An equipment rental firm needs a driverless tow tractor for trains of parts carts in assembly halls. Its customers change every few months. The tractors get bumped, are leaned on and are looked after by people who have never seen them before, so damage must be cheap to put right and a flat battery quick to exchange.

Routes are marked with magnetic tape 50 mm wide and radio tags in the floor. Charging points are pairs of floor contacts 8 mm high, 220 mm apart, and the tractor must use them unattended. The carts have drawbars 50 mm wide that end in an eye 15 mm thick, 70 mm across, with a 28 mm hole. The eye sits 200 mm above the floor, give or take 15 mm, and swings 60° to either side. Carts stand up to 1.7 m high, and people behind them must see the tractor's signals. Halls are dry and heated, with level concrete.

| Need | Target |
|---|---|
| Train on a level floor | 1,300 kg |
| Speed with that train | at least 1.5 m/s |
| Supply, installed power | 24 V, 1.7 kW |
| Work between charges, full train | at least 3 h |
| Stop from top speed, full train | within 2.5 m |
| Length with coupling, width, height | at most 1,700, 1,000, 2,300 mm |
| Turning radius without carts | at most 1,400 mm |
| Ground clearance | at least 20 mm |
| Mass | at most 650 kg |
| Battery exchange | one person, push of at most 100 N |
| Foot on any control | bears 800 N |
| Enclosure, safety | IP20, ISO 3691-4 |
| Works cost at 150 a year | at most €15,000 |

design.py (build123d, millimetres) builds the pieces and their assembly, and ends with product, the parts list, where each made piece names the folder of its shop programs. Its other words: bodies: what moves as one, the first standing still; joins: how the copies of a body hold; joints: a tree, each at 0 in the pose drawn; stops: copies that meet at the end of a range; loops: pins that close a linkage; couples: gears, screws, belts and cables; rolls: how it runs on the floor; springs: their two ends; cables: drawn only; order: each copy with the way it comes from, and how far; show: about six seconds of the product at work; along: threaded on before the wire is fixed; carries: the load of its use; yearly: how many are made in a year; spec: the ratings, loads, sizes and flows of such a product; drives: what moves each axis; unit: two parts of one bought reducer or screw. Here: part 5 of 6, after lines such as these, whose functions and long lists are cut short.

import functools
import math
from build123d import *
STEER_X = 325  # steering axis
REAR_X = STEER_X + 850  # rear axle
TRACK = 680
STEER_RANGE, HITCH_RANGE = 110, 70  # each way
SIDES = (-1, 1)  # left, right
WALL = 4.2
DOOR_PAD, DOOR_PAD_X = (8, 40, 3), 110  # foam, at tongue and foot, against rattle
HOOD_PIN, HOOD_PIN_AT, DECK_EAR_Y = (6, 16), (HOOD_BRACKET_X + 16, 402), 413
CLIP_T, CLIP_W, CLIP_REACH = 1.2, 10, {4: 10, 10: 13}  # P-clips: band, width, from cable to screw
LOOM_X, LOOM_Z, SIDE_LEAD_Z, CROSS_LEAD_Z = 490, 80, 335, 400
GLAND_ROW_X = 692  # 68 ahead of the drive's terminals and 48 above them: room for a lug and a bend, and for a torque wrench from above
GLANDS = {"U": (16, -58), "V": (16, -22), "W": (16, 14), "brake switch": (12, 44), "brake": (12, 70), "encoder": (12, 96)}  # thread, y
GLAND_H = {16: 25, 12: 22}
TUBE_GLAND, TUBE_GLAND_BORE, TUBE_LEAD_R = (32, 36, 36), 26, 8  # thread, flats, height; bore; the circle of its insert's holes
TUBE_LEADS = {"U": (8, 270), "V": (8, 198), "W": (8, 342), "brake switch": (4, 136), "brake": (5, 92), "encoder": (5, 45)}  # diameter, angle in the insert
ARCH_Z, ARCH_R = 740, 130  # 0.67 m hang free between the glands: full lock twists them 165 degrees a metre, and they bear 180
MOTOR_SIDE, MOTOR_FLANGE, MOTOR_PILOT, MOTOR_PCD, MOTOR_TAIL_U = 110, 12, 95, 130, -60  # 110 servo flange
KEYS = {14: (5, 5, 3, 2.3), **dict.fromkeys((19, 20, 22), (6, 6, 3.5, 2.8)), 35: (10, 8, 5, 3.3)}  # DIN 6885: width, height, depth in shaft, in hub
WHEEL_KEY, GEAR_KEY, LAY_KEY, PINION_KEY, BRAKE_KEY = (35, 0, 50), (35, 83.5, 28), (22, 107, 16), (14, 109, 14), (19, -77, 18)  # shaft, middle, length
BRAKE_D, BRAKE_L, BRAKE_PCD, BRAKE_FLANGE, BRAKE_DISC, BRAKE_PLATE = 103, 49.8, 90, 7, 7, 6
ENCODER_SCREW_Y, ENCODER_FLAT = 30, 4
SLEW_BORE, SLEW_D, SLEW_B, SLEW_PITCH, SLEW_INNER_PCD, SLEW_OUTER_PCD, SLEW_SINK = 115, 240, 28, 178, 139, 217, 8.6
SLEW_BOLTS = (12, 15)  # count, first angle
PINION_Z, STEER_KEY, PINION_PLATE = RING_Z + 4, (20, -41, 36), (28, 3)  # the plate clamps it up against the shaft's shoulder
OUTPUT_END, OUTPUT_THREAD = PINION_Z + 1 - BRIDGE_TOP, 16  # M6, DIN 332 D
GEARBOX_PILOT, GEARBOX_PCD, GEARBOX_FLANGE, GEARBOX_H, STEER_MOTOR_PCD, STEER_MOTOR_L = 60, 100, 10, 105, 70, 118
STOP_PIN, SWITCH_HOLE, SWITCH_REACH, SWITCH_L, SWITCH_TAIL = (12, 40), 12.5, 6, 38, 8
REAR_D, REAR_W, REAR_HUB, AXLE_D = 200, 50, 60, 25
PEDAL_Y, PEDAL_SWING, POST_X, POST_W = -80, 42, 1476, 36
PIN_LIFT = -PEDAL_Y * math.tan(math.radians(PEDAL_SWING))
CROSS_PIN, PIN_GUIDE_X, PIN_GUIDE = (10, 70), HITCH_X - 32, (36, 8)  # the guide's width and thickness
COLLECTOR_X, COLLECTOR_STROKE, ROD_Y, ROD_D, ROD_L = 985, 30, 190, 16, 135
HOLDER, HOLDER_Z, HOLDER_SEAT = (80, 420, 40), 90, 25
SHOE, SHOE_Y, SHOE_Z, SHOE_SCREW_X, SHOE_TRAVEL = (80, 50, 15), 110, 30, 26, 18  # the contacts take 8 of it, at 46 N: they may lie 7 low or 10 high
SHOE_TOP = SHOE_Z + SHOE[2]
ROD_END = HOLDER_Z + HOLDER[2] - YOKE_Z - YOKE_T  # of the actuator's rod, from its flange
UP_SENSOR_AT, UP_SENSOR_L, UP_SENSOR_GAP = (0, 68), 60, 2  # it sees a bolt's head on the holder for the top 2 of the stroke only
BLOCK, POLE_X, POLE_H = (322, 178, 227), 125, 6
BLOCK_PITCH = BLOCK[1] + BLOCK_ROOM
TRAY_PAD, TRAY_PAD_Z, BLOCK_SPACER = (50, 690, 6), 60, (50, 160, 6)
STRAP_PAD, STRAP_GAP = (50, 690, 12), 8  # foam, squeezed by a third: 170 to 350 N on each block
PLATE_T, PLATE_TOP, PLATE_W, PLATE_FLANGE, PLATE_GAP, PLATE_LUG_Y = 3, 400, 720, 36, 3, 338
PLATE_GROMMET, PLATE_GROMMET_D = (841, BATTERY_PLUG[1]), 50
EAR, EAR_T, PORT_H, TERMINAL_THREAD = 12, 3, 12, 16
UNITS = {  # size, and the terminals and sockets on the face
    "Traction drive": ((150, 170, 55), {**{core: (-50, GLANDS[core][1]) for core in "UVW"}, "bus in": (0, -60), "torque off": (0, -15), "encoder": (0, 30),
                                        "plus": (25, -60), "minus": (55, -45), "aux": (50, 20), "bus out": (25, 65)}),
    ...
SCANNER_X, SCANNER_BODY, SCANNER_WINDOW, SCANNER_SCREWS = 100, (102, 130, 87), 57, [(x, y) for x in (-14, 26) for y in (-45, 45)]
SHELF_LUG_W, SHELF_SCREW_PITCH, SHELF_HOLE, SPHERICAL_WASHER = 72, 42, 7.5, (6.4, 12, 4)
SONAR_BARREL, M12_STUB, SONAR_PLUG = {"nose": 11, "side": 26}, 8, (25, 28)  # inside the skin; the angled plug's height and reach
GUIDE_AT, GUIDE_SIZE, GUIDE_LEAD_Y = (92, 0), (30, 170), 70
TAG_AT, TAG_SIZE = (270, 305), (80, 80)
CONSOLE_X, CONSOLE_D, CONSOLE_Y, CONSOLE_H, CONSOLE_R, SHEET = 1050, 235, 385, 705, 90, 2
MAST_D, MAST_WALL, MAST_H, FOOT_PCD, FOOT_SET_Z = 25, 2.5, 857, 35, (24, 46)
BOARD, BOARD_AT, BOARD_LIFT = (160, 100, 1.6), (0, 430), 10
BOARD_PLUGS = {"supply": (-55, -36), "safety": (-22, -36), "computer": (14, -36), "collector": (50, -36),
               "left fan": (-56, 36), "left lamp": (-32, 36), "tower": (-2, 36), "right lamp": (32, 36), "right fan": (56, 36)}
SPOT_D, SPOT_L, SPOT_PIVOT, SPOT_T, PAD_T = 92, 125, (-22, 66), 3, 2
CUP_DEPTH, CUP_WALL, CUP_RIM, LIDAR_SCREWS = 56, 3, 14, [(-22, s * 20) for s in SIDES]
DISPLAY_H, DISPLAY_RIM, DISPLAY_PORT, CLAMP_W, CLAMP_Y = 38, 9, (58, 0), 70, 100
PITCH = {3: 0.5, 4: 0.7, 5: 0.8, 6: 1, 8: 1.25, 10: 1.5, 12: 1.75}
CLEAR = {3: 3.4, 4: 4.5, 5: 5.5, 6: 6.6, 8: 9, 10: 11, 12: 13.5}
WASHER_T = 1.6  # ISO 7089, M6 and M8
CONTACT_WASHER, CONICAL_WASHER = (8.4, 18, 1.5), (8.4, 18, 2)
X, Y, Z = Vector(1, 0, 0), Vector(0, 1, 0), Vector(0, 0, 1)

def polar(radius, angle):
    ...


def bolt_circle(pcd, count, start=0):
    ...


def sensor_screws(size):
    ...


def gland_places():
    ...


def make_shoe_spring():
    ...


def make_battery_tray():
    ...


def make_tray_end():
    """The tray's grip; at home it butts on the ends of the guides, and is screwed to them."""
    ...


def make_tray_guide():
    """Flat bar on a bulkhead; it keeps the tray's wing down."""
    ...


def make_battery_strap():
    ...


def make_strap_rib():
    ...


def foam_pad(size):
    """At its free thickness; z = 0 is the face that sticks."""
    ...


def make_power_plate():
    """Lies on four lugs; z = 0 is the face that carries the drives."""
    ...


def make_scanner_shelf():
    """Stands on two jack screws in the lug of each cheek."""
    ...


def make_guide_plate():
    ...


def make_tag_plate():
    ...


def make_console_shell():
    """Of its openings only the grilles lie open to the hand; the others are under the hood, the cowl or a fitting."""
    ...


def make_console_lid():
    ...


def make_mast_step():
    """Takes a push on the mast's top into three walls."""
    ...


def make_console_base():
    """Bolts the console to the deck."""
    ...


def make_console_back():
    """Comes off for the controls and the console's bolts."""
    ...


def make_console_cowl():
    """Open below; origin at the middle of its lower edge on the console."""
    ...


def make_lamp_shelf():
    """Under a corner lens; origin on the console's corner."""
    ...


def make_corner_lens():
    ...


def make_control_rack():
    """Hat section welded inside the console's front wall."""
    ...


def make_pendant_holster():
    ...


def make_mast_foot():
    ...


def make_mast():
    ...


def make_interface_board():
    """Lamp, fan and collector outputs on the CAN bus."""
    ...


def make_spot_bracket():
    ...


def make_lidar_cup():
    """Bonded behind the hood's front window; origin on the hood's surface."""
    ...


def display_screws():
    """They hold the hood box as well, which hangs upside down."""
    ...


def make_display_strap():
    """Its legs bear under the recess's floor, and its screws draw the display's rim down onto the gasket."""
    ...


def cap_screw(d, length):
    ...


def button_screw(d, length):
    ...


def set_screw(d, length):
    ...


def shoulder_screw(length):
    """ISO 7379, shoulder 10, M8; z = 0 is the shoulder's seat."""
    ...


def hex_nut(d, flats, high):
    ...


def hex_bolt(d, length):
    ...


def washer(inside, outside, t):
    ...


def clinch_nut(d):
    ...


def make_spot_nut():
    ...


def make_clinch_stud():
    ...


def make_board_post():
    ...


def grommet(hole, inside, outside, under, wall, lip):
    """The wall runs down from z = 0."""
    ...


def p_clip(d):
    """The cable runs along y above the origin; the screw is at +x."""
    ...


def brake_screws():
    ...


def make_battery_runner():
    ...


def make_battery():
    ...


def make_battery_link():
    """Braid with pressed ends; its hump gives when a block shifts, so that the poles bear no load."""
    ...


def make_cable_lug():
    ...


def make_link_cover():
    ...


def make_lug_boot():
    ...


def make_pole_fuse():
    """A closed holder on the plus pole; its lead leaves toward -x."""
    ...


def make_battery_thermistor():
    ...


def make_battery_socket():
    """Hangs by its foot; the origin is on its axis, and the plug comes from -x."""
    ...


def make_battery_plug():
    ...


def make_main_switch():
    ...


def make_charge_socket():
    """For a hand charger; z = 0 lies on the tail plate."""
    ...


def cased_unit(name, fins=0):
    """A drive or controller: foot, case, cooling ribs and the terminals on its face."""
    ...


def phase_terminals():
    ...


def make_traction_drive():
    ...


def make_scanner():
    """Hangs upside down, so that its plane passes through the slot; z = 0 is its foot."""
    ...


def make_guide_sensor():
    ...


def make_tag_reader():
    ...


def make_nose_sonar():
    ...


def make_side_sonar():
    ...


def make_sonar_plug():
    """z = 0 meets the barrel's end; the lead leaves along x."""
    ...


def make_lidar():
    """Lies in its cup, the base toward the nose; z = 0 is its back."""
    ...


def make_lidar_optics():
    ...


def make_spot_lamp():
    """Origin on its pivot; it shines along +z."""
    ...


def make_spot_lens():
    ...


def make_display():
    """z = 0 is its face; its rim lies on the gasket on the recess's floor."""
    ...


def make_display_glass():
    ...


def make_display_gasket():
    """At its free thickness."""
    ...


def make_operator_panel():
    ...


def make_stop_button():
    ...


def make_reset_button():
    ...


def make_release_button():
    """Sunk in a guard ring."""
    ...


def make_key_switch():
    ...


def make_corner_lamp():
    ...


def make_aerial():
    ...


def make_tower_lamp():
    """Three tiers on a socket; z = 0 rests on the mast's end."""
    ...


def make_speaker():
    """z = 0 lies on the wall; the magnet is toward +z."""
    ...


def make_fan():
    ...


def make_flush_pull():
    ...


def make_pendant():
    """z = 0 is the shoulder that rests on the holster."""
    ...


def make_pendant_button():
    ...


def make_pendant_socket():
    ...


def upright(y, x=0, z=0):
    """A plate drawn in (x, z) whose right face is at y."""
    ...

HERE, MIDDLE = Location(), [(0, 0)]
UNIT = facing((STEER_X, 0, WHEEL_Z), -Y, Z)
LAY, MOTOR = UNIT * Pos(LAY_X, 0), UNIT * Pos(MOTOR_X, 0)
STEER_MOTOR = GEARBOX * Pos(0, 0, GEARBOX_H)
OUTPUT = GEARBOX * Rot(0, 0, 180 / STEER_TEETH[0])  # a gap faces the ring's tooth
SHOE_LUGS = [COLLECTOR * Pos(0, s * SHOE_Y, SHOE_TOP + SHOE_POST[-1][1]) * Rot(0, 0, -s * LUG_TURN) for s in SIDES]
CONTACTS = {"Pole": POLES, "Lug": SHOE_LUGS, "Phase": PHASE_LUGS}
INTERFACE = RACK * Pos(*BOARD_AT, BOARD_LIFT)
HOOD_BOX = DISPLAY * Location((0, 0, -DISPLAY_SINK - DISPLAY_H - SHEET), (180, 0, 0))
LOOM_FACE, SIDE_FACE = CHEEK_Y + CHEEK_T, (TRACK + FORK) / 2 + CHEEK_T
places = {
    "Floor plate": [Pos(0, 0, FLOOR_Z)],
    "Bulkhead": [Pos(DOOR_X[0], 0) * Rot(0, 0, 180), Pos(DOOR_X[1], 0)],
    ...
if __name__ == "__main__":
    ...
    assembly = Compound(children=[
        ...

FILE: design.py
        *[at * cap_screw(8, 20) for at in places["Lug screw"]],  # Lug screw
        *[at * make_shoe_spring() for at in places["Shoe spring"]],  # Shoe spring
        *[at * shoulder_screw(HOLDER_Z + HOLDER_SEAT - SHOE_TOP) for at in places["Shoe screw"]],  # Shoe screw
        *[at * make_battery_runner() for at in places["Battery runner"]],  # Battery runner
        *[at * cap_screw(6, 12) for at in places["Runner screw"]],  # Runner screw
        *[at * make_tray_guide() for at in places["Tray guide"]],  # Tray guide
        *[at * cap_screw(8, 20) for at in places["Guide screw"]],  # Guide screw
        *[at * cap_screw(8, 30) for at in places["Catch screw"]],  # Catch screw
        *[at * make_battery_tray() for at in places["Battery tray"]],  # Battery tray
        *[at * make_tray_end() for at in places["Tray end"]],  # Tray end
        *[at * cap_screw(8, 20) for at in places["Tray screw"]],  # Tray screw
        *[at * make_battery() for at in places["Battery"]],  # Battery
        *[at * make_battery_strap() for at in places["Battery strap"]],  # Battery strap
        *[at * make_strap_rib() for at in places["Strap rib"]],  # Strap rib
        *[at * foam_pad(STRAP_PAD) for at in places["Strap pad"]],  # Strap pad
        *[at * foam_pad(TRAY_PAD) for at in places["Tray pad"]],  # Tray pad
        *[at * foam_pad(BLOCK_SPACER) for at in places["Block spacer"]],  # Block spacer
        *[at * clinch_nut(6) for at in places["Tray nut"]],  # Tray nut
        *[at * cap_screw(6, 14) for at in places["Strap screw"]],  # Strap screw
        *[at * make_battery_link() for at in places["Battery link"]],  # Battery link
        *[at * make_link_cover() for at in places["Link cover"]],  # Link cover
        *[at * make_cable_lug() for at in places["Cable lug"]],  # Cable lug
        *[at * make_lug_boot() for at in places["Lug boot"]],  # Lug boot
        *[at * make_pole_fuse() for at in places["Pole fuse"]],  # Pole fuse
        *[at * washer(*CONTACT_WASHER) for at in places["Pole washer"]],  # Pole washer
        *[at * washer(*CONICAL_WASHER) for at in places["Pole spring washer"]],  # Pole spring washer
        *[at * cap_screw(8, 20) for at in places["Pole screw"]],  # Pole screw
        *[at * make_battery_thermistor() for at in places["Battery thermistor"]],  # Battery thermistor
        *[at * p_clip(10) for at in places["Battery clip"]],  # Battery clip
        *[at * button_screw(4, 8) for at in places["Battery clip screw"]],  # Battery clip screw
        *[at * make_power_plate() for at in places["Power plate"]],  # Power plate
        *[at * cap_screw(6, 10) for at in places["Plate screw"]],  # Plate screw
        *[at * clinch_nut(5) for at in places["Power plate nut"]],  # Power plate nut
        *[at * grommet(PLATE_GROMMET_D, 42, 58, 58, PLATE_T, 2.2) for at in places["Plate grommet"]],  # Plate grommet
        *[at * make_traction_drive() for at in places["Traction drive"]],  # Traction drive
        *[at * make_cable_lug() for at in places["Phase lug"]],  # Phase lug
        *[at * washer(*CONTACT_WASHER) for at in places["Phase washer"]],  # Phase washer
        *[at * washer(*CONICAL_WASHER) for at in places["Phase spring washer"]],  # Phase spring washer
        *[at * cap_screw(8, 20) for at in places["Phase screw"]],  # Phase screw
        *[at * cased_unit("Steering drive", 6) for at in places["Steering drive"]],  # Steering drive
        *[at * cased_unit("Encoder splitter") for at in places["Encoder splitter"]],  # Encoder splitter
        *[at * cased_unit("Sensor hub") for at in places["Sensor hub"]],  # Sensor hub
        *[at * cased_unit("Fuse block") for at in places["Fuse block"]],  # Fuse block
        *[at * cased_unit("Battery monitor") for at in places["Battery monitor"]],  # Battery monitor
        *[at * cased_unit("Contactor") for at in places["Contactor"]],  # Contactor
        *[at * cased_unit("Precharge resistor") for at in places["Precharge resistor"]],  # Precharge resistor
        *[at * cased_unit("Converter", 8) for at in places["Converter"]],  # Converter
        *[at * cased_unit("Steering fuse") for at in places["Steering fuse"]],  # Steering fuse
        *[at * cased_unit("Charge fuses") for at in places["Charge fuses"]],  # Charge fuses
        *[at * make_battery_socket() for at in places["Battery socket"]],  # Battery socket
        *[at * make_battery_plug() for at in places["Battery plug"]],  # Battery plug
        *[at * cap_screw(5, 10) for at in places["Power unit screw"]],  # Power unit screw
        *[at * cap_screw(5, 10) for at in places["Battery socket screw"]],  # Battery socket screw
        *[at * make_main_switch() for at in places["Main switch"]],  # Main switch
        *[at * button_screw(6, 16) for at in places["Main switch screw"]],  # Main switch screw
        *[at * make_charge_socket() for at in places["Charge socket"]],  # Charge socket
        *[at * button_screw(6, 16) for at in places["Charge socket screw"]],  # Charge socket screw
        *[at * make_scanner_shelf() for at in places["Scanner shelf"]],  # Scanner shelf
        *[at * make_scanner() for at in places["Scanner"]],  # Scanner
        *[at * cap_screw(6, 12) for at in places["Scanner screw"]],  # Scanner screw
        *[at * washer(*SPHERICAL_WASHER) for at in places["Shelf washer"]],  # Shelf washer
        *[at * hex_bolt(6, 50) for at in places["Shelf screw"]],  # Shelf screw
        *[at * hex_nut(6, 10, 5.2) for at in places["Shelf nut"]],  # Shelf nut
        *[at * make_guide_plate() for at in places["Guide plate"]],  # Guide plate
        *[at * make_guide_sensor() for at in places["Guide sensor"]],  # Guide sensor
        *[at * make_tag_plate() for at in places["Tag plate"]],  # Tag plate
        *[at * make_tag_reader() for at in places["Tag reader"]],  # Tag reader
        *[at * cap_screw(4, 10) for at in places["Sensor screw"]],  # Sensor screw
        *[at * cap_screw(5, 12) for at in places["Sensor plate screw"]],  # Sensor plate screw
        *[at * make_nose_sonar() for at in places["Nose sonar"]],  # Nose sonar
        *[at * hex_nut(18, 24, 4) for at in places["Nose sonar nut"]],  # Nose sonar nut
        *[at * make_side_sonar() for at in places["Side sonar"]],  # Side sonar
        *[at * hex_nut(18, 24, 4) for at in places["Side sonar nut"]],  # Side sonar nut
        *[at * make_sonar_plug() for at in places["Sonar plug"]],  # Sonar plug
        *[at * make_console_shell() for at in places["Console shell"]],  # Console shell
        *[at * make_console_base() for at in places["Console base"]],  # Console base
        *[at * make_control_rack() for at in places["Control rack"]],  # Control rack
        *[at * make_console_lid() for at in places["Console lid"]],  # Console lid
        *[at * make_console_back() for at in places["Console back"]],  # Console back
        *[at * make_console_cowl() for at in places["Console cowl"]],  # Console cowl
        *[at * make_pendant_holster() for at in places["Pendant holster"]],  # Pendant holster
        *[at * make_mast_step() for at in places["Mast step"]],  # Mast step
        *[at * washer(8.4, 16, WASHER_T) for at in places["Console washer"]],  # Console washer
        *[at * cap_screw(8, 16) for at in places["Console bolt"]],  # Console bolt
        *[at * button_screw(4, 8) for at in places["Back screw"]],  # Back screw
        *[at * make_lamp_shelf() for at in places["Lamp shelf"]],  # Lamp shelf
        *[at * make_corner_lens() for at in places["Corner lens"]],  # Corner lens
        *[at * cap_screw(4, 10) for at in places["Lens screw"]],  # Lens screw
        *[at * make_corner_lamp() for at in places["Corner lamp"]],  # Corner lamp
        *[at * make_stop_button() for at in places["Stop button"]],  # Stop button
        *[at * make_key_switch() for at in places["Key switch"]],  # Key switch
        *[at * make_reset_button() for at in places["Reset button"]],  # Reset button
        *[at * make_release_button() for at in places["Release button"]],  # Release button
        *[at * hex_nut(22, 27, 4) for at in places["Button nut"]],  # Button nut
        *[at * make_operator_panel() for at in places["Operator panel"]],  # Operator panel
        *[at * button_screw(4, 10) for at in places["Panel screw"]],  # Panel screw
        *[at * make_aerial() for at in places["Aerial"]],  # Aerial
        *[at * hex_nut(18, 24, 4) for at in places["Aerial nut"]],  # Aerial nut
        *[at * make_mast_foot() for at in places["Mast foot"]],  # Mast foot
        *[at * cap_screw(5, 12) for at in places["Foot screw"]],  # Foot screw
        *[at * make_mast() for at in places["Mast"]],  # Mast
        *[at * set_screw(6, 10) for at in places["Mast set screw"]],  # Mast set screw
        *[at * make_tower_lamp() for at in places["Tower lamp"]],  # Tower lamp
        *[at * set_screw(6, 8) for at in places["Tower set screw"]],  # Tower set screw
        *[at * make_speaker() for at in places["Speaker"]],  # Speaker
        *[at * make_fan() for at in places["Fan"]],  # Fan
        *[at * make_flush_pull() for at in places["Flush pull"]],  # Flush pull
        *[at * make_clinch_stud() for at in places["Clinch stud"]],  # Clinch stud
        *[at * hex_nut(4, 7, 3.2) for at in places["Stud nut"]],  # Stud nut
        *[at * button_screw(4, 8) for at in places["Pull screw"]],  # Pull screw
        *[at * clinch_nut(4) for at in places["Clinch nut"]],  # Clinch nut
        *[at * grommet(40, 32, 48, 48, SHEET, 2.2) for at in places["Grommet"]],  # Grommet
        *[at * clinch_nut(5) for at in places["Rack nut"]],  # Rack nut
        *[at * cased_unit("Safety controller") for at in places["Safety controller"]],  # Safety controller
        *[at * cased_unit("Vehicle computer", 7) for at in places["Vehicle computer"]],  # Vehicle computer
        *[at * cap_screw(5, 10) for at in places["Rack unit screw"]],  # Rack unit screw
        *[at * make_board_post() for at in places["Board post"]],  # Board post
        *[at * make_interface_board() for at in places["Interface board"]],  # Interface board
        *[at * cap_screw(3, 6) for at in places["Board screw"]],  # Board screw
        *[at * make_pendant() for at in places["Pendant"]],  # Pendant
        *[at * make_pendant_button() for at in places["Pendant button"]],  # Pendant button
        *[at * make_pendant_socket() for at in places["Pendant socket"]],  # Pendant socket
        *[at * hex_nut(18, 24, 4) for at in places["Socket nut"]],  # Socket nut
        *[at * make_spot_bracket() for at in places["Spot bracket"]],  # Spot bracket
        *[at * washer(8.4, 30, PAD_T) for at in places["Spot pad"]],  # Spot pad
        *[at * button_screw(8, 25) for at in places["Spot bolt"]],  # Spot bolt
        *[at * washer(8.4, 24, 2) for at in places["Spot washer"]],  # Spot washer
        *[at * make_spot_nut() for at in places["Spot nut"]],  # Spot nut
        *[at * grommet(CLEAR[8], 4.2, 14, 10, WALL, 2.5) for at in places["Spot grommet"]],  # Spot grommet
        *[at * make_spot_lamp() for at in places["Spot lamp"]],  # Spot lamp
        *[at * make_spot_lens() for at in places["Spot lens"]],  # Spot lens
        *[at * cap_screw(6, 12) for at in places["Spot pivot screw"]],  # Spot pivot screw
        *[at * make_lidar_cup() for at in places["Lidar cup"]],  # Lidar cup
        *[at * make_lidar() for at in places["Lidar"]],  # Lidar
        *[at * make_lidar_optics() for at in places["Lidar optics"]],  # Lidar optics
        *[at * cap_screw(4, 10) for at in places["Lidar screw"]],  # Lidar screw
        *[at * make_display_strap() for at in places["Display strap"]],  # Display strap
        *[at * make_display() for at in places["Display"]],  # Display
        *[at * make_display_glass() for at in places["Display glass"]],  # Display glass
        *[at * make_display_gasket() for at in places["Display gasket"]],  # Display gasket
        *[at * cased_unit("Hood box") for at in places["Hood box"]],  # Hood box
        *[at * cap_screw(5, 12) for at in places["Display screw"]],  # Display screw
    ])


# ================================================================ the product
def copies(*names):
    """All copies of the pieces named; a name that ends in a number is that copy."""
    return [copy for name in names for copy in ([f"{name}-{k}" for k in range(1, len(places[name]) + 1)] if name in places else [name])]


def place_of(copy):
    name, k = copy.rsplit("-", 1)
    return places[name][int(k) - 1]


def xyz(point):
    return [round(v, 3) for v in Vector(point)]


def at_point(frame, *point):
    return (frame * Pos(*point)).position


def axis_of(frame):
    return Plane(frame).z_dir


YELLOW, BLACK, FRAME_GREY, PALE = "#e6c619 paint", "#17181a paint", "#26282b paint", "#c4c6c6 plastic"
DARK, STEEL, ZINC, ALUMINIUM = "#1c1d20 plastic", "steel", "zinc steel", "aluminium"

S235, DC01, AL6061 = "mild steel S235", "steel DC01", "aluminium 6061-T6"
MADE = [  # material, finish, pieces
    (S235, FRAME_GREY, ["Floor plate", "Bulkhead", "Bridge cheek", "Bridge pad", "Frame lug", "Bridge", "Lintel", "Wheel cheek", "Tail plate", "Deck", "Skirt tab",
                        "Shelf lug", "Battery tray", "Tray end", "Battery strap", "Strap rib", "Scanner shelf"]),
    (S235, YELLOW, ["Front skirt", "Sill", "Left rear skirt", "Right rear skirt"]),
    (S235, BLACK, ["Pedal tread", "Console base"]),
    (S235, ZINC, ["Axle keeper", "Collector yoke", "Wheel end plate", "Pinion end plate", "Tray guide"]),
    ("structural steel S355", BLACK, ["Hitch back", "Hitch jaw", "Backstop", "Pin guide", "Pedal post", "Pedal", "Mast"]),
    ("structural steel S355", "#d8401c paint", ["Drawbar"]),  # the first cart's, listed with the tractor
    ("ABS", YELLOW, ["Hood"]),
    ("ABS", BLACK, ["Nose band", "Left rear band", "Right rear band"]),
    ("ASA", YELLOW, ["Lidar cup"]),
    (DC01, BLACK, ["Battery door", "Console shell", "Console lid", "Mast step", "Console back", "Console cowl", "Lamp shelf", "Control rack", "Pendant holster",
                   "Spot bracket"]),
    ("galvanised steel DX51D", ZINC, ["Power plate", "Gland plate", "Display strap", "Band bracket", "Hood bracket"]),
    (AL6061, ALUMINIUM, ["Gear case", "Gear cover", "Cable tube", "Mast foot"]),
    ("aluminium 5052-H32", ALUMINIUM, ["Guide plate", "Tag plate"]),
    ("case-hardening steel 16MnCr5", STEEL, ["Layshaft", "Wheel gear", "Lay gear", "Motor pinion", "Steering pinion"]),
    ("alloy steel 42CrMo4", STEEL, ["Wheel shaft", "Steering ring", "Hitch pin"]),
    ("steel C45", STEEL, ["Bearing seat", "Rear axle"]),
    ("stainless steel 303", "stainless steel", ["Guide rod"]),
    ("spring steel", ZINC, ["Hitch spring", "Shoe spring"]),
    ("acetal (POM)", "#e9e7e0 plastic", ["Shoe holder"]),
    ("brass C360", "brass", ["Charging shoe", "Shoe post"]),
    ("acrylic", "#e2581a plastic", ["Corner lens"]),
    ("FR4", "green plastic", ["Interface board"])]
STANDARD = {  # medium threadlocker on all screws in metal, except those that carry current or touch a plastic
    "ISO7380 M4x8": ["Back screw", "Pull screw", "Clip screw", "Battery clip screw"], "ISO7380 M4x10": ["Panel screw"], "ISO7380 M6x12": ["Band screw", "Tab screw"],
    "ISO7380 M6x16": ["Hood screw", "Skirt screw", "Pinion screw", "Main switch screw", "Charge socket screw"], "ISO7380 M8x25": ["Rod foot screw", "Spot bolt"],
    "ISO4762 M3x6": ["Board screw"], "ISO4762 M3x12": ["Reader screw"],
    "ISO4762 M4x10": ["Encoder screw", "Sensor screw", "Lens screw", "Lidar screw"],
    "ISO4762 M5x10": ["Power unit screw", "Rack unit screw", "Gland plate screw", "Battery socket screw"],
    "ISO4762 M5x12": ["Sensor plate screw", "Foot screw", "Display screw"], "ISO4762 M5x16": ["Tube screw", "Steering motor screw"], "ISO4762 M5x60": ["Brake screw"],
    "ISO4762 M6x10": ["Plate screw"], "ISO4762 M6x12": ["Keeper screw", "Scanner screw", "Runner screw", "Spot pivot screw"],
    "ISO4762 M6x14": ["Actuator screw", "Strap screw"], "ISO4762 M6x25": ["Gearbox screw"], "ISO4762 M6x30": ["Cover screw"],
    "ISO4762 M8x16": ["Console bolt"], "ISO4762 M8x20": ["Yoke screw", "Wheel screw", "Guide screw", "Tray screw", "Pole screw", "Lug screw", "Phase screw"],
    "ISO4762 M8x25": ["Motor screw"], "ISO4762 M8x30": ["Slewing inner screw", "Catch screw"], "ISO4762 M8x35": ["Slewing outer screw"],
    "ISO4762 M10x30": ["Case screw"], "ISO4762 M10x35": ["Bridge bolt"], "ISO4762 M12x25": ["Hitch bolt"],
    "ISO4026 M4x8": ["Angle ring screw"], "ISO4026 M6x8": ["Tower set screw"], "ISO4026 M6x10": ["Mast set screw"],
    "ISO4017 M6x12": ["Bracket screw"], "ISO4017 M6x50": ["Shelf screw"], "ISO4017 M8x12": ["Target bolt"],
    "ISO2338 4x10": ["Seat pin"], "ISO2338 6x24": ["Cover dowel"], "ISO2338 8x24": ["Case dowel", "Bridge dowel"],
    "CLINCH M4": ["Clinch nut"], "CLINCH M5": ["Power plate nut", "Rack nut"], "CLINCH M6": ["Tray nut"],
    "STUD M4x10": ["Clinch stud"], "ISO4032 M4": ["Stud nut"], "ISO4032 M6": ["Shelf nut"], "ISO7040 M8": ["Spot nut"],
    "ISO7089 M6": ["Cover washer", "Bracket washer"], "ISO7089 M8": ["Console washer"], "ISO7089 M24": ["Hitch washer"],
    "BEARING 6204": ["Layshaft bearing outer ring", "Layshaft bearing inner ring"], "BEARING 6205": ["Tail bearing outer ring", "Tail bearing inner ring"]}


def bought(name, finish, grams, material=None, threads=()):
    return {"bought": name, "finish": finish, "grams": grams, **({"material": material} if material else {}), **({"threads": list(threads)} if threads else {})}


def thread(d, start, end, points=MIDDLE, male=False, pitch=None):
    return [{"male": male, "d": d, "pitch": pitch or PITCH[d], "from": [x, y, start], "to": [x, y, end]} for x, y in points]


def side_thread(d, start, end):
    return [{"male": False, "d": d, "pitch": PITCH[d], "from": list(start), "to": list(end)}]


def key(shaft, middle, length):
    wide, high = KEYS[shaft][:2]
    return bought(f"round-ended key {wide} x {high} x {length}, DIN 6885, steel C45", STEEL, round(wide * high * length * 0.0074), "steel")


TRACTION = "servo motor 24 V, 1.2 kW, 3000 rpm, 3.8 N m, 13.3 N m peak, 110 flange, two shaft ends made to order"
SPRING_BRAKE = "spring-applied brake 8 N m, 24 V, 25 W, bore 19, 103 x 49.8, flange, with latching hand release and release-monitoring contact"
MOTOR_ENCODER = "hollow-shaft safety encoder 24 V, 1024 lines, bore 10"
DRIVE_WHEEL = "polyurethane drive wheel 230 x 75, keyed bore 35, cast iron, 1000 kg"
REAR_WHEEL = "heavy-duty wheel 200 x 50, antistatic polyurethane on cast iron, two 6205 bearings, 850 kg"
SLEWING = "bolted crossed roller bearing 115 x 240 x 28, static 135 kN"
GEARMOTOR = "servo gearmotor 24 V, 400 W, 3000 rpm, 1.27 N m, 3.8 N m peak, with encoder and planetary gearbox 15:1"
ANGLE_ENCODER = "absolute magnetic angle ring 81.5, bore 40, with two-channel safety reading head, 18 bit"
ACTUATOR = "linear actuator 24 V, 300 N, 15 mm/s, 30 stroke, self-locking, with end switches"
BLUE_SPOT, LIDAR_UNIT, DISPLAY_UNIT = "blue warning spot lamp 24 V, 6 W", "lidar 24 V, 3 W, 270 degrees", "flanged touch display 8.4 inch, Ethernet, 24 V, 8 W"
PENDANT_UNIT = "hand pendant with four keys and stop button"
BARREL_22, BARREL_18 = thread(22, 0, -14, male=True, pitch=1), thread(18, 0, -14, male=True, pitch=1)
UNITS_BOUGHT = {
    "Traction motor": bought(TRACTION, BLACK, 2100, threads=thread(5, MOTOR_TAIL_U, MOTOR_TAIL_U + 14, brake_screws())),
    "Traction stator": bought(TRACTION, "copper", 3100), "Traction rotor": bought(TRACTION, STEEL, 1900),
    "Brake body": bought(SPRING_BRAKE, ZINC, 1540, threads=thread(4, BRAKE_L, BRAKE_L - 9, [(0, s * ENCODER_SCREW_Y) for s in SIDES])),
    "Brake armature": bought(SPRING_BRAKE, STEEL, 348), "Brake disc": bought(SPRING_BRAKE, "#4a4038 plastic", 144),
    "Brake switch": bought(SPRING_BRAKE, DARK, 12),
    "Motor encoder": bought(MOTOR_ENCODER, DARK, 110), "Encoder disc": bought(MOTOR_ENCODER, STEEL, 25),
    "Drive wheel": bought(DRIVE_WHEEL, "cast iron", 5750, "cast iron"), "Drive tyre": bought(DRIVE_WHEEL, "#9a5a22 plastic", 960, "polyurethane"),
    "Rear wheel": bought(REAR_WHEEL, "cast iron", 2989, "cast iron"), "Rear tyre": bought(REAR_WHEEL, "#9a5a22 plastic", 392, "polyurethane"),
    "Rear wheel bearings": bought(REAR_WHEEL, STEEL, 299, "steel"),
    "Wheel bearing outer ring": bought("ball bearing 6207, 35 x 72 x 17", STEEL, 190, "steel"),
    "Wheel bearing inner ring": bought("ball bearing 6207, 35 x 72 x 17", STEEL, 98, "steel"),
    "Slewing outer ring": bought(SLEWING, STEEL, 3971, "steel"),
    "Slewing inner ring": bought(SLEWING, STEEL, 2829, "steel", thread(8, 0, SLEW_B, bolt_circle(SLEW_INNER_PCD, *SLEW_BOLTS))),
    "Steering gearbox": bought(GEARMOTOR, BLACK, 1500, threads=thread(5, GEARBOX_H, GEARBOX_H - 12, bolt_circle(STEER_MOTOR_PCD, 4, 45))),
    "Gearbox output": bought(GEARMOTOR, STEEL, 900, threads=thread(6, OUTPUT_END, OUTPUT_END + OUTPUT_THREAD)), "Gearbox input": bought(GEARMOTOR, STEEL, 200),
    "Steering motor": bought(GEARMOTOR, BLACK, 1000), "Steering rotor": bought(GEARMOTOR, STEEL, 450),
    "Angle ring": bought(ANGLE_ENCODER, STEEL, 384, threads=side_thread(4, (-28, 0, 14), (-20, 0, 14))), "Angle reader": bought(ANGLE_ENCODER, DARK, 32),
    "Limit switch": bought("inductive proximity switch M12, 24 V, 4 mm", "chrome", 25, threads=thread(12, 0, SWITCH_L, male=True, pitch=1)),
    "Collector sensor": bought("inductive safety sensor M12, 24 V, 4 mm, two outputs", "chrome", 35, threads=thread(12, 0, UP_SENSOR_L, male=True, pitch=1)),
    **{name: bought("thin panel nut M12x1, hexagon 17, 4 thick, brass", "chrome", 5, "brass", thread(12, 0, 4, pitch=1))
       for name in ("Limit switch nut", "Collector sensor nut")},
    "Actuator": bought(ACTUATOR, ALUMINIUM, 520), "Actuator rod": bought(ACTUATOR, STEEL, 150, threads=thread(8, ROD_END, ROD_END + 20)),
    "Wheel key": key(*WHEEL_KEY), "Wheel gear key": key(*GEAR_KEY), "Lay gear key": key(*LAY_KEY), "Pinion key": key(*PINION_KEY), "Brake key": key(*BRAKE_KEY),
    "Steering key": key(*STEER_KEY),
    **{name: bought(f"slotted spring pin ISO 8752 {d} x {length}, heavy duty", "blackened steel", round(0.0038 * d * d * length), "spring steel")
       for name, d, length in (("Ring stop pin", *STOP_PIN), ("Bridge stop pin", *STOP_PIN), ("Cross pin", *CROSS_PIN), ("Hood pin", *HOOD_PIN))},
    "Shaft seal": bought("rotary shaft seal 40 x 62 x 7, type A, nbr", "black rubber", 27, "rubber NBR"),
    "Motor O-ring": bought("O-ring 91 x 2, nbr", "black rubber", 1, "rubber NBR"),
    "Wheel gear circlip": bought("shaft circlip DIN 471 35 x 1.5", "blackened steel", 4, "spring steel"),
    "Pinion circlip": bought("shaft circlip DIN 471 14 x 1", "blackened steel", 1, "spring steel"),
    "Layshaft shim": bought("support ring 20 x 28 x 2, steel, DIN 988", STEEL, 5, "steel"),
    "Spot washer": bought("large washer ISO7093 M8, 24 x 2, zinc steel", ZINC, 6, "steel"),
    "Shelf washer": bought("spherical washer with its conical seat, M6, DIN 6319 C and D", STEEL, 2.5, "steel"),
    "Spot pad": bought("rubber washer 8.4 x 30 x 2, EPDM", "black rubber", 2, "rubber EPDM"),
    "Grease plug": bought("screw plug DIN908 M10x1", ZINC, 7, "steel", thread(10, 0, -8, male=True, pitch=1)),
    "Plug seal": bought("flat sealing ring DIN 7603 10 x 14 x 1, copper, for M10", "copper", 0.6, "copper"),
    "Pedal shim": bought("shim ring 10 x 16 x 1.5, steel, DIN 988", STEEL, 1.4, "steel"),
    "Wheel spacer": bought("support ring 25 x 35 x 2, steel, DIN 988", STEEL, 7, "steel"),
    "Battery runner": bought("roller rail 30 x 25, cut 852 long, steel rollers 22 at a pitch of 50, 40 kg a roller", ZINC, 1750, "steel"),
    "Pedal pivot": bought("shoulder screw 10 x 12, M8, ISO 7379", "blackened steel", 22, "steel", thread(8, 0, -13, male=True)),
    "Holder screw": bought("shoulder screw 10 x 25, M8, ISO 7379, with threadlocker patch", "blackened steel", 30, "steel", thread(8, 0, -13, male=True)),
    "Shoe screw": bought("shoulder screw 10 x 70, M8, ISO 7379", "blackened steel", 58, "steel", thread(8, 0, -13, male=True)),
    "Board post": bought("male-female hexagon standoff M3 x 10 + 6", "brass", 2, "brass", thread(3, 0, -6, male=True) + thread(3, BOARD_LIFT, 3)),
    "Grommet": bought("rubber grommet for a 40 mm hole, 40 x 32, 2 mm panel", "black rubber", 7, "rubber") | {"flexible": True},
    "Plate grommet": bought("rubber grommet for a 50 mm hole, 50 x 42, 3 mm panel", "black rubber", 10, "rubber") | {"flexible": True},
    "Spot grommet": bought("push-in rubber grommet for a 9 mm hole, 9 x 4, 4 mm panel", "black rubber", 1, "rubber") | {"flexible": True},
    **{name: bought(f"nylon P-clip {d} mm, 10 wide, M4, black", "black plastic", 1, "PA6") for name, d in (("Loom clip", 10), ("Battery clip", 10), ("Lead clip", 4))},
    "Power gland": bought("cable gland M16 x 1.5, cable 4.5 to 10 mm, nylon", DARK, 7, "PA6", thread(16, 0, -8, male=True, pitch=1.5)),
    "Signal gland": bought("cable gland M12 x 1.5, cable 3.5 to 7 mm, nylon", DARK, 4, "PA6", thread(12, 0, -8, male=True, pitch=1.5)),
    "Tube gland": bought("cable gland M32 x 1.5 with a six-hole insert, nylon", DARK, 32, "PA6", thread(32, 0, -10, male=True, pitch=1.5)),
    **{f"{name} gland nut": bought(f"gland locknut M{d} x 1.5, nylon", DARK, 1, "PA6", thread(d, 0, 5, pitch=1.5)) for name, d in (("Power", 16), ("Signal", 12))},
    **{name: bought(f"self-adhesive EPDM foam tape {wide} x {t}, {length} long", "black rubber", round(wide * length * t * 0.00015, 1), "foam")
       for name, (wide, length, t) in (("Strap pad", STRAP_PAD), ("Tray pad", TRAY_PAD), ("Block spacer", BLOCK_SPACER), ("Door pad", DOOR_PAD))},
    "Display gasket": bought("self-adhesive EPDM foam gasket 184 x 208 x 2 for a panel display", "black rubber", 4, "foam"),
    "Link cover": bought(f"rubber cover for a battery link, poles {BLOCK_PITCH} apart", "black rubber", 35, "rubber"),
    "Lug boot": bought("rubber boot for a battery lug M8", "black rubber", 8, "rubber"),
    "Reflector": bought("self-adhesive round reflector 60 mm, white", "#d3dcc4 plastic", 10, "acrylic"),
    **{name: bought("thin panel nut M18x1, hexagon 24, 4 thick, brass", "chrome", 8, "brass", thread(18, 0, 4, pitch=1))
       for name in ("Nose sonar nut", "Side sonar nut", "Aerial nut", "Socket nut")},
    "Battery": bought("gel lead traction battery block 6 V, 210 Ah, M8 poles", "#8f9498 plastic", 31000,
                      threads=thread(8, BLOCK[2] + POLE_H, BLOCK[2] + POLE_H - TERMINAL_THREAD, [(s * POLE_X, 0) for s in SIDES])),
    **{name: bought("tubular cable lug M8, 25 mm2, heavy pattern", "tin", 22, "copper") for name in ("Cable lug", "Shoe lug")},
    "Phase lug": bought("tubular cable lug M8, 16 mm2, heavy pattern", "tin", 22, "copper"),
    "Battery link": bought(f"flexible link of tinned copper braid, 50 mm2, M8 holes {BLOCK_PITCH + 3} apart", "tin", 110, "copper"),
    **{f"{name} washer": bought("plain washer 8.4 x 18 x 1.5, NF E 25-514 M, stainless A4", "stainless steel", 2.4, "stainless steel") for name in CONTACTS},
    **{f"{name} spring washer": bought("conical spring washer M8, DIN 6796, 8.4 x 18 x 2, stainless A4", "stainless steel", 3.1, "stainless steel")
       for name in CONTACTS},
    "Pole fuse": bought("closed battery pole fuse holder M8 with 200 A fuse, 58 V", "#b3261e plastic", 130),
    "Battery thermistor": bought("self-adhesive temperature sensor NTC 10k", DARK, 8),
    "Battery socket": bought("battery connector socket, 2 poles 175 A and 2 pilot contacts", "#b3261e plastic", 190),
    "Battery plug": bought("battery connector plug, 2 poles 175 A and 2 pilot contacts", "#b3261e plastic", 230),
    "Main switch": bought("battery main switch 48 V, 300 A, load-breaking, with lockable handle", "red plastic", 420),
    "Traction drive": bought("servo drive 24 V, 100 A, 250 A peak, CAN, with two-channel safe torque off and a stop ramp input", ALUMINIUM, 1900,
                             threads=[t for x, y, z in (at.position for at in phase_terminals()) for t in thread(8, z, z - TERMINAL_THREAD, [(x, y)])]),
    "Steering drive": bought("servo drive 24 V, 25 A, 75 A peak, CAN, with two-channel safe torque off", ALUMINIUM, 650),
    "Encoder splitter": bought("safety encoder signal splitter 24 V, two axes", "#e0b010 plastic", 180),
    "Sensor hub": bought("sensor distribution box 24 V, 11 ports M12, with Ethernet switch and CAN gateway", "#e0b010 plastic", 420),
    "Hood box": bought("distribution box 24 V, 4 ports M12, with Ethernet switch", DARK, 220),
    "Fuse block": bought("fuse block 24 V: 150 A drive, 15 A control, with minus bar", DARK, 500),
    "Charge fuses": bought("twin fuse holder 24 V with a 100 A and a 40 A fuse", DARK, 120),
    "Charge socket": bought("panel charging socket 24 V, 2 poles 50 A and pilot contact, finger-safe, with sprung lid", DARK, 160),
    "Battery monitor": bought("battery monitor 24 V, CAN, with 300 A shunt, thermistor input and a 15 A key-switched output with low-voltage cut-off", DARK, 380),
    "Steering fuse": bought("fuse holder 24 V with 40 A fuse and minus feed-through", DARK, 70),
    "Contactor": bought("sealed DC contactor 300 A with mirror contact, coil 24 V 6 W", DARK, 560),
    "Precharge resistor": bought("aluminium-housed resistor 10 ohm, 50 W", ALUMINIUM, 60),
    "Converter": bought("DC converter 18-36 V to 24 V, 10 A", ALUMINIUM, 800),
    "Safety controller": bought("two-channel safety controller 24 V, 5 W, with speed and angle monitoring and relay outputs", "#e0b010 plastic", 750),
    "Vehicle computer": bought("vehicle computer 24 V, 15 W, with Ethernet, CAN, radio and sound output", ALUMINIUM, 1400),
    "Scanner": bought("safety laser scanner 24 V, 7 W, 190 degrees, 4 m", DARK, 1300, threads=thread(6, 0, -12, SCANNER_SCREWS)),
    "Guide sensor": bought("magnetic tape guide sensor 24 V, 1 W, CAN", DARK, 250, threads=thread(4, 0, -10, sensor_screws(GUIDE_SIZE))),
    "Tag reader": bought("RFID floor tag reader 24 V, 2 W", DARK, 220, threads=thread(4, 0, -10, sensor_screws(TAG_SIZE))),
    **{f"{which.title()} sonar": bought(f"ultrasonic sensor 24 V, {reach} m, M18, with M12 socket", finish, grams,
                                        threads=thread(18, 0, -end, male=True, pitch=1) + thread(12, -end, -end - M12_STUB, male=True, pitch=1))
       for (which, end), reach, finish, grams in zip(SONAR_BARREL.items(), (3, 0.8), (PALE, DARK), (90, 35))},
    "Sonar plug": bought("angled plug M12, 4 poles, moulded on its lead", DARK, 15, threads=thread(12, 0, -M12_STUB - 1, pitch=1)),
    "Lidar": bought(LIDAR_UNIT, "#2a8fc4 plastic", 180, threads=thread(4, 0, 9, LIDAR_SCREWS)), "Lidar optics": bought(LIDAR_UNIT, DARK, 70),
    "Spot lamp": bought(BLUE_SPOT, BLACK, 560, threads=[t for s in SIDES for t in side_thread(6, (0, s * (SPOT_D / 2 + 2), 0), (0, s * (SPOT_D / 2 - 10), 0))]),
    "Spot lens": bought(BLUE_SPOT, "#2f7fe0 plastic", 40),
    "Display": bought(DISPLAY_UNIT, "#77797c plastic", 950, threads=thread(5, -DISPLAY_H, 10 - DISPLAY_H, display_screws())),
    "Display glass": bought(DISPLAY_UNIT, "#11151c plastic", 140),
    "Operator panel": bought("operator panel with keys and text display 24 V, 5 W", PALE, 1300),
    "Stop button": bought("emergency stop mushroom button 40 mm, for a 22.3 hole, two NC contacts", "red plastic", 45, threads=BARREL_22),
    "Key switch": bought("key selector switch 22 mm, 24 V, three positions, three contacts", "chrome", 55, threads=BARREL_22),
    "Reset button": bought("industrial push button 22 mm, blue, 24 V", "#1c58b8 plastic", 20, threads=BARREL_22),
    "Release button": bought("industrial push button 22 mm with guard ring, black, 24 V, two NO contacts", DARK, 28, threads=BARREL_22),
    "Corner lamp": bought("LED signal lamp 22 mm, 24 V, 2 W", "white plastic", 18, threads=BARREL_22),
    "Button nut": bought("thin panel nut M22x1, hexagon 27, 4 thick, brass", "chrome", 9, "brass", thread(22, 0, 4, pitch=1)),
    "Aerial": bought("whip aerial 2.4 GHz, M18 foot", DARK, 70, threads=BARREL_18),
    "Tower lamp": bought("signal tower 24 V, 4 W, three tiers, 70 mm", "#dcdcd4 plastic", 330, threads=side_thread(6, (20, 0, -14), (MAST_D / 2, 0, -14))),
    "Speaker": bought("square-frame loudspeaker 102 mm, 8 ohm, 15 W", "#8c8e90 plastic", 270),
    "Fan": bought("fan 92 mm, 24 V, 2.5 W, 87 m3/h", "#8c8e90 plastic", 85),
    "Flush pull": bought("flush pull 120 x 54", PALE, 45),
    "Pendant": bought(PENDANT_UNIT, DARK, 420), "Pendant button": bought(PENDANT_UNIT, "red plastic", 8),
    "Pendant socket": bought("circular panel socket M18 with angled plug, 8 poles", DARK, 45, threads=BARREL_18)}

pieces = {name: {"folder": name.lower().replace(" ", "_"), "material": material, "finish": finish} for material, finish, names in MADE for name in names}
pieces |= {name: {"bought": size} for size, names in STANDARD.items() for name in names} | UNITS_BOUGHT
for finish, names in ((ZINC, ("Hood screw", "Band screw", "Skirt screw")), ("blackened steel", ("Tab screw", "Cover washer")), (BLACK, ("Clinch stud",))):
    for name in names:
        pieces[name]["finish"] = finish

bodies = {
    "frame": ["Floor plate-1"],
    "carrier": copies("Gear case", "Gear cover", "Cover dowel", "Cover screw", "Plug seal", "Grease plug", "Shaft seal", "Wheel bearing outer ring",
                      "Tail bearing outer ring", "Layshaft bearing outer ring",
                      "Traction motor", "Traction stator", "Motor O-ring", "Motor screw", "Brake body", "Brake armature", "Brake screw", "Brake switch",
                      "Motor encoder", "Encoder screw",
                      "Steering ring", "Case dowel", "Case screw", "Cable tube", "Tube screw", "Tube gland", "Slewing outer ring", "Slewing outer screw",
                      "Ring stop pin", "Angle ring", "Angle ring screw"),
    "drive wheel": copies("Wheel shaft", "Drive wheel", "Drive tyre", "Wheel key", "Wheel end plate", "Wheel screw", "Wheel gear", "Wheel gear key",
                          "Wheel gear circlip", "Wheel bearing inner ring", "Tail bearing inner ring"),
    "layshaft": copies("Layshaft", "Lay gear", "Lay gear key", "Layshaft shim", "Layshaft bearing inner ring"),
    "traction rotor": copies("Traction rotor", "Motor pinion", "Pinion key", "Pinion circlip", "Brake disc", "Brake key", "Encoder disc"),
    "steering pinion": copies("Gearbox output", "Steering pinion", "Steering key", "Pinion end plate", "Pinion screw"),
    "steering rotor": copies("Steering rotor", "Gearbox input"),
    "left wheel": ["Rear wheel-1", "Rear tyre-1"], "right wheel": ["Rear wheel-2", "Rear tyre-2"],
    "hitch pin": copies("Hitch pin", "Cross pin", "Hitch washer", "Hitch spring"),
    "pedal": copies("Pedal", "Pedal tread"),
    "drawbar": ["Drawbar-1"],
    "collector": copies("Shoe holder", "Actuator rod", "Holder screw", "Target bolt"),
    **{f"{side} shoe": [*[f"{name}-{k}" for name in ("Charging shoe", "Shoe post", "Shoe lug", "Lug washer", "Lug spring washer", "Lug screw")],
                        *[f"{name}-{2 * k - n}" for name in ("Shoe screw", "Shoe spring") for n in (1, 0)]] for k, side in enumerate(("left", "right"), 1)}}


def joined(how, onto, *names):
    return [[copy, onto, how] for copy in copies(*names)]


PULL_NUTS, BACK_NUTS, LID_NUTS = (copies("Clinch nut")[a:b] for a, b in ((0, 4), (4, 10), (10, 14)))
BRACKETS_OF, PADS_OF = ([copies(name)[:count], copies(name)[count:]] for name, count in (("Band bracket", 2), ("Door pad", 4)))  # left, right
joins = [
    *joined("weld", "Floor plate-1", "Bulkhead", "Bridge cheek", "Wheel cheek", "Tail plate", "Skirt tab"),
    *joined("weld", "Bulkhead-1", "Bridge cheek", "Bridge pad-3", "Lintel", "Frame lug-1", "Frame lug-2"),
    *joined("weld", "Bulkhead-2", "Lintel", "Deck", "Frame lug-3", "Frame lug-4"),
    *[join for k in (1, 2) for join in joined("weld", f"Bridge cheek-{k}", f"Bridge pad-{k}", f"Shelf lug-{k}")],
    *joined("weld", "Wheel cheek-1", "Frame lug-5", "Frame lug-6"), *joined("weld", "Wheel cheek-4", "Frame lug-7", "Frame lug-8"),
    *joined("weld", "Tail plate-1", "Wheel cheek", "Deck"), *joined("weld", "Deck-1", "Wheel cheek"),
    *joined("weld", "Hitch back-1", "Backstop", "Hitch jaw"), *[join for k in (2, 3) for join in joined("weld", f"Hitch jaw-{k}", "Pedal post", "Pin guide")],
    *joined("weld", "Pedal-1", "Pedal tread"), *joined("weld", "Battery tray-1", "Tray end"), *joined("weld", "Battery strap-1", "Strap rib"),
    *joined("weld", "Console shell-1", "Console base", "Console lid", "Console cowl", "Lamp shelf", "Mast step", "Control rack", "Pendant holster"),
    *joined("press", "Control rack-1", "Rack nut"), *joined("press", "Power plate-1", "Power plate nut"), *joined("press", "Battery tray-1", "Tray nut"),
    *joined("press", "Console shell-1", "Clinch stud", *PULL_NUTS, *BACK_NUTS), *joined("press", "Console lid-1", *LID_NUTS),
    *joined("press", "Gear case-1", "Cover dowel", "Case dowel", "Shaft seal"), *joined("press", "Bearing seat-1", "Seat pin"),
    *[[f"Bridge dowel-{k}", f"Bridge pad-{k}", "press"] for k in (1, 2)],
    *joined("press", "Wheel shaft-1", "Wheel gear", "Wheel bearing inner ring", "Tail bearing inner ring"),  # gears at 150 C, shafts at -70 C
    *joined("press", "Layshaft-1", "Lay gear", "Layshaft bearing inner ring"),
    *[[f"Link cover-{k}", f"Battery link-{k}", "press"] for k in (1, 2, 3)], *joined("press", "Pole screw-2", "Lug boot"),
    *joined("press", "Battery socket-1", "Battery plug"),
    *joined("snap", "Wheel shaft-1", "Wheel gear circlip"), *joined("snap", "Traction rotor-1", "Pinion circlip"),
    *joined("press", "Steering ring-1", "Ring stop pin"), *joined("press", "Bridge-1", "Bridge stop pin"),
    *joined("press", "Hitch pin-1", "Cross pin"), *joined("press", "Deck-1", "Hood pin"),
    *joined("glue", "Left rear band-1", *BRACKETS_OF[0]), *joined("glue", "Right rear band-1", *BRACKETS_OF[1]),  # methacrylate, in a jig
    *joined("glue", "Hood-1", "Hood bracket"), *[join for door, pads in zip(copies("Battery door"), PADS_OF) for join in joined("glue", door, *pads)],
    *[[f"Shoe post-{k}", f"Charging shoe-{k}", "solder"] for k in (1, 2)],  # silver solder, by torch
    *joined("glue", "Hood-1", "Lidar cup", "Display gasket"), *joined("glue", "Display-1", "Display glass"), *joined("glue", "Battery tray-1", "Tray pad"),
    *joined("glue", "Battery strap-1", "Strap pad", "Block spacer-1", "Block spacer-5"), *[[f"Block spacer-{k + 1}", f"Battery-{k}", "glue"] for k in (1, 2, 3)],
    *joined("glue", "Battery-3", "Battery thermistor"), *joined("glue", "Left rear band-1", "Reflector"), *joined("rests", "Pendant holster-1", "Pendant")]


def hinge(name, on, frame, moves=None, **more):
    return {"name": name, "type": "hinge", "on": on, "moves": moves or name, "at": xyz(frame.position), "axis": xyz(axis_of(frame)), **more}


def slide(name, on, frame, way, travel):
    return {"name": name, "type": "slide", "on": on, "moves": name, "at": xyz(frame.position), "axis": xyz(way), "range": [0, round(travel, 2)]}


def spring(copy, lower, upper, size):
    return {"copy": copy, "from": [lower, xyz(place_of(copy).position)], "to": [upper, xyz(at_point(place_of(copy), 0, 0, size["fitted_length"]))]}


joints = [
    hinge("steering", "frame", place_of("Slewing inner ring-1"), "carrier", range=[-STEER_RANGE, STEER_RANGE]),
    hinge("drive wheel", "carrier", UNIT), hinge("layshaft", "carrier", LAY), hinge("traction rotor", "carrier", MOTOR),
    hinge("steering pinion", "frame", OUTPUT), hinge("steering rotor", "frame", STEER_MOTOR),
    *[hinge(name, "frame", upright(s * TRACK / 2, REAR_X, REAR_D / 2)) for s, name in zip(SIDES, ("left wheel", "right wheel"))],
    hinge("pedal", "frame", place_of("Pedal-1"), range=[0, PEDAL_SWING], holds_by="hand"),  # the foot holds it down, and the pin's spring brings it back
    slide("hitch pin", "frame", place_of("Hitch pin-1"), Z, PIN_LIFT),
    hinge("hitch", "frame", place_of("Drawbar-1"), "drawbar", range=[-HITCH_RANGE, HITCH_RANGE], holds_by="load", slack=True),
    slide("collector", "frame", place_of("Shoe holder-1"), -Z, COLLECTOR_STROKE),
    *[slide(name, "collector", at, Z, SHOE_TRAVEL) for name, at in zip(("left shoe", "right shoe"), places["Shoe post"])]]


# ---------------------------------------------------------------- cables
# Rails
#   Battery, 24 V, 210 Ah: four blocks in series > 200 A pole fuse > battery connector > main switch > fuse block. Minus: connector > the monitor's shunt > minus bar.
#   Drives, 24 V, 150 A fuse: two main contactors in series > traction drive (60 A, 210 A peak, 25 mm2) > 40 A fuse > steering drive (20 A, 60 A peak, 6 mm2).
#   The first contactor closes alone, and the drives' capacitors fill through the resistor that lies across the second.
#   Charging, 28.8 V, 50 A (0.24 C): left shoe > charge contactor > 100 A fuse > the main switch's battery side; right shoe > minus bar (25 mm2). So the open
#   main switch parts every load from battery and charger alike, and the charge contactor drops. The monitor counts the charge and reads the thermistor; the
#   computer sets the charger's voltage by radio, and has the charge contactor opened over 50 A or 45 C, or when the battery plug's pilot contacts part.
#   Hand charging, 28.8 V, 30 A: charge socket > 40 A fuse > the main switch's battery side; minus bar (10 mm2). It needs no controls, and so fills a flat
#   battery; the monitor's cut-off resets as the voltage rises.
#   Controls, 24 V, 10 A: 15 A fuse > the monitor's output, which the key switches and a flat battery cuts off > converter > safety controller > sensor hub
#   (safety trunk) and interface board > computer.
#   Logic, 5 V, 0.1 A: the interface board's regulator.
#   Neither pole is joined to the frame; the rear tyres drain its static charge. A sheathed cable with several cores is one line
# Loads and inputs
#   Traction motor (three cores of 16 mm2): traction drive, down the cable tube. Steering motor and its encoder: steering drive.
#   Brake (1 A): two relay outputs of the safety controller > cable tube. Nothing else feeds it.
#   Brake switch, collector sensor, the charge socket's pilot contact, key (off, run, push) and release button: inputs of the safety controller.
#   Motor encoder and angle reader: encoder splitter > each to its drive, and both to the safety controller, which watches speed, direction and steering angle
#   and chooses the scanner's field by them.
#   Scanner, three sonars, guide sensor, tag reader, limit switches: sensor hub > safety trunk to the safety controller, data trunk to the computer.
#   Display, lidar and spot lamp: hood box > spiral harness > sensor hub. CAN: monitor > traction drive > steering drive > computer > interface board.
#   Fans, corner lamps, signal tower and collector actuator: interface board. Speakers, panel, aerial, pendant's keys: computer.
# Stop
#   The stop buttons (the pendant's too) and the scanner act on the safety controller. It starts the traction drive's stop ramp, and the steering stays alive.
#   At standstill, after 2 s, or at once if the speed doesn't fall, it drops the brake, both drives' safe torque off and both main contactors, each on two channels.
#   It cuts the feed of the collector's bridge at once. The reset button is taken only when the contactors' mirror contacts report them open.
# Interlocks
#   Travel needs the key at run, the collector up and no plug in the charge socket. The brake switch must report the brake shut at power-up, at each reset and
#   at each halt, where the brake is dropped, and open once it is fed: a latched hand lever or a stuck armature keeps the drives off.
#   The release button opens the brake only with the key at push, the stop circuit closed and the drives off, from standstill and up to 0.5 m/s. Its two
#   contacts must have been seen open first, and any stop button drops the brake again.
BEND = 3.6  # radius, in diameters
SPIRAL_R, SPIRAL_PITCH, SPIRAL_TURNS, SPIRAL_Z = 22, 10, 14, 760  # 2 m of cable: the hood is set down beside the tractor before it is unplugged
RED, GREY, ORANGE = "#b3261e rubber", "#6d7174 rubber", "#d8701c rubber"


def rounded(radius, *corners):
    """Points and directions along a path whose corners are rounded."""
    path = [Vector(p) for p in corners]
    ways = [(b - a).normalized() for a, b in zip(path, path[1:])]
    points = [(path[0], ways[0])]
    for corner, come, go in zip(path[1:], ways, ways[1:]):
        reach = radius * math.tan(math.radians(come.get_angle(go)) / 2)
        points += [(corner - come * reach, come), (corner + go * reach, go)]
    return points + [(path[-1], ways[-1])]


def cable(d, fixed, body=None, moving=(), finish="black rubber"):
    return {"d": d, "finish": finish, "through": [[on, xyz(p), xyz(way)] for on, points in (("frame", fixed), (body, moving)) for p, way in points]}


def lead(d, *corners, **more):
    return cable(d, rounded(BEND * d, *corners), **more)


def port(name, terminal, copy=0):
    (_, _, high), terminals = UNITS[name]
    return at_point(places[name][copy], *terminals[terminal], high + PORT_H)


TRACTION_DRIVE, STEERING_DRIVE, SPLITTER, HUB, FUSES, CHARGE_FUSES, MONITOR, CONTACTOR, SAFETY, COMPUTER = (functools.partial(port, name) for name in (
    "Traction drive", "Steering drive", "Encoder splitter", "Sensor hub", "Fuse block", "Charge fuses", "Battery monitor", "Contactor", "Safety controller",
    "Vehicle computer"))


def level(point, z):
    return Vector(point.X, point.Y, z)


def lane(point, x):
    return Vector(x, point.Y, point.Z)


def arch(d, start, end, z, **more):
    return lead(d, start, level(start, z), level(end, z), end, **more)


def signal(start, end, z):
    return arch(4, start, end, z, finish=GREY)


def over_to(d, end, z, *corners, **more):
    """A lead that rises at its last corner and comes down on a terminal."""
    return lead(d, *corners, level(Vector(corners[-1]), z), level(end, z), end, **more)


def to_hub(name, z, *corners):
    return over_to(4, HUB(name), z, *corners, finish=GREY)


def in_console(d, start, end, depth, **more):
    """Between two points that are reached along x, looped at that depth behind the console's front."""
    return lead(d, start, lane(start, CONSOLE_X + depth), lane(end, CONSOLE_X + depth), end, **more)


def console_way(start, z, grommet, angle, end, depth):
    """Corners from the power plate, at that height, through a grommet to a socket in the console."""
    way = at_point(places["Grommet"][grommet], *polar(9, angle))
    return (start, level(start, z), Vector(CONSOLE_X - 130, way.Y, z), lane(way, CONSOLE_X - 45), lane(way, CONSOLE_X + depth), lane(end, CONSOLE_X + depth), end)


def into_console(d, *way):
    return lead(d, *console_way(*way), finish=GREY)


def through_deck(name, way, depth, *corners):
    """Up through the deck's opening, and by a grommet to the safety controller."""
    foot, end = corners[-1], SAFETY(name)
    return lead(4, *corners, level(foot, CROSS_LEAD_Z), lane(way, foot.X), lane(way, CONSOLE_X + depth), lane(end, CONSOLE_X + depth), end, finish=GREY)


def from_above(d, start, z, end, depth):
    """From a fitting under the lid down to a socket on the rack."""
    return lead(d, start, level(start, z), Vector(CONSOLE_X + depth, end.Y, z), lane(end, CONSOLE_X + depth), end, finish=GREY)


def down_the_tube(name, source, end, z, finish):
    """From its source through the fixed gland, in a free arch to the gland that turns, and at the height z to its end on the drive unit."""
    d, angle = TUBE_LEADS[name]
    fixed = at_point(gland_places()[name], 0, 0, GLAND_H[GLANDS[name][0]])
    turning = at_point(places["Tube gland"][0], *polar(TUBE_LEAD_R, angle), TUBE_GLAND[2])
    inward = turning.X - STEER_X
    free = rounded(ARCH_R - inward, fixed, level(fixed, ARCH_Z - inward), level(turning, ARCH_Z - inward), turning)
    below = [level(end, z), end] if z > end.Z else [end]
    return cable(d, rounded(BEND * d, *source, fixed) + free[1:-1], "carrier", rounded(BEND * d, turning, level(turning, z), *below), finish)


def to_brake(name, end, z, grommet, angle, depth):
    """From the safety controller, over the traction drive at that height and under the gland plate."""
    from_console = console_way(lane(UNDER_GLAND[name], GLAND_ROW_X + 45), z, grommet, angle, SAFETY(name), depth)[::-1]
    return down_the_tube(name, [*from_console, UNDER_GLAND[name]], end, OVER_RING, GREY)


def in_loom(name, z, y, up, *corners):
    """A lead that joins the loom on the right cheek, at y and so far above its middle."""
    x, kink = LOOM_X - up, 380 + NEAR - y
    return to_hub(name, z, *corners, (x, y, LOOM_Z + up), (x, y, kink), (x, y + 26, kink + 45))


def from_side_sonar(name, z, side, *corners):
    """Its loop lets the skirt come off far enough to unplug it."""
    end, y = SONAR_ENDS[1 + (side > 0)], side * (SIDE_FACE + CLIP_T + 2)
    loop = level(end, 135), (1200, side * 396, 135), (1200, side * 396, 167), (end.X, y, 167)
    return to_hub(name, z, end, *loop, (end.X, y, SIDE_LEAD_Z), (1040, y, SIDE_LEAD_Z), (1000, side * 398, SIDE_LEAD_Z), *corners)


def to_shoe(start, z, k, *over, **more):
    corner = at_point(SHOE_LUGS[k], -72, 0, 6)
    points = rounded(BEND * 10, start, level(start, z), *over, level(corner, z), corner, at_point(SHOE_LUGS[k], -34, 0, 6))
    return cable(10, points[:-4], ("left shoe", "right shoe")[k], points[-4:], **more)


def hood_port(name):
    """A socket of the hood box, and a point in line with it."""
    return [at_point(HOOD_BOX, *UNITS["Hood box"][1][name], UNITS["Hood box"][0][2] + PORT_H + out) for out in (25, 0)]


def spiral_harness():
    start, end = port("Hood box", "harness"), HUB("hood")
    middle, quarters = Vector(start.X - SPIRAL_R, end.Y - SPIRAL_R, SPIRAL_Z), 4 * SPIRAL_TURNS + 1
    coil = [(middle + Vector(*polar(SPIRAL_R, 90 * k), -k * SPIRAL_PITCH / 4), Vector(*polar(2 * math.pi * SPIRAL_R, 90 * k + 90), -SPIRAL_PITCH).normalized())
            for k in range(quarters + 1)]
    top, foot = coil[0][0], coil[-1][0]
    return cable(6, rounded(BEND * 6, start, level(start, top.Z), top)[:-1] + coil + rounded(BEND * 6, foot, level(end, foot.Z), end)[1:], finish=GREY)


def board_plug(name):
    return at_point(INTERFACE, *BOARD_PLUGS[name], BOARD[2] + 7)
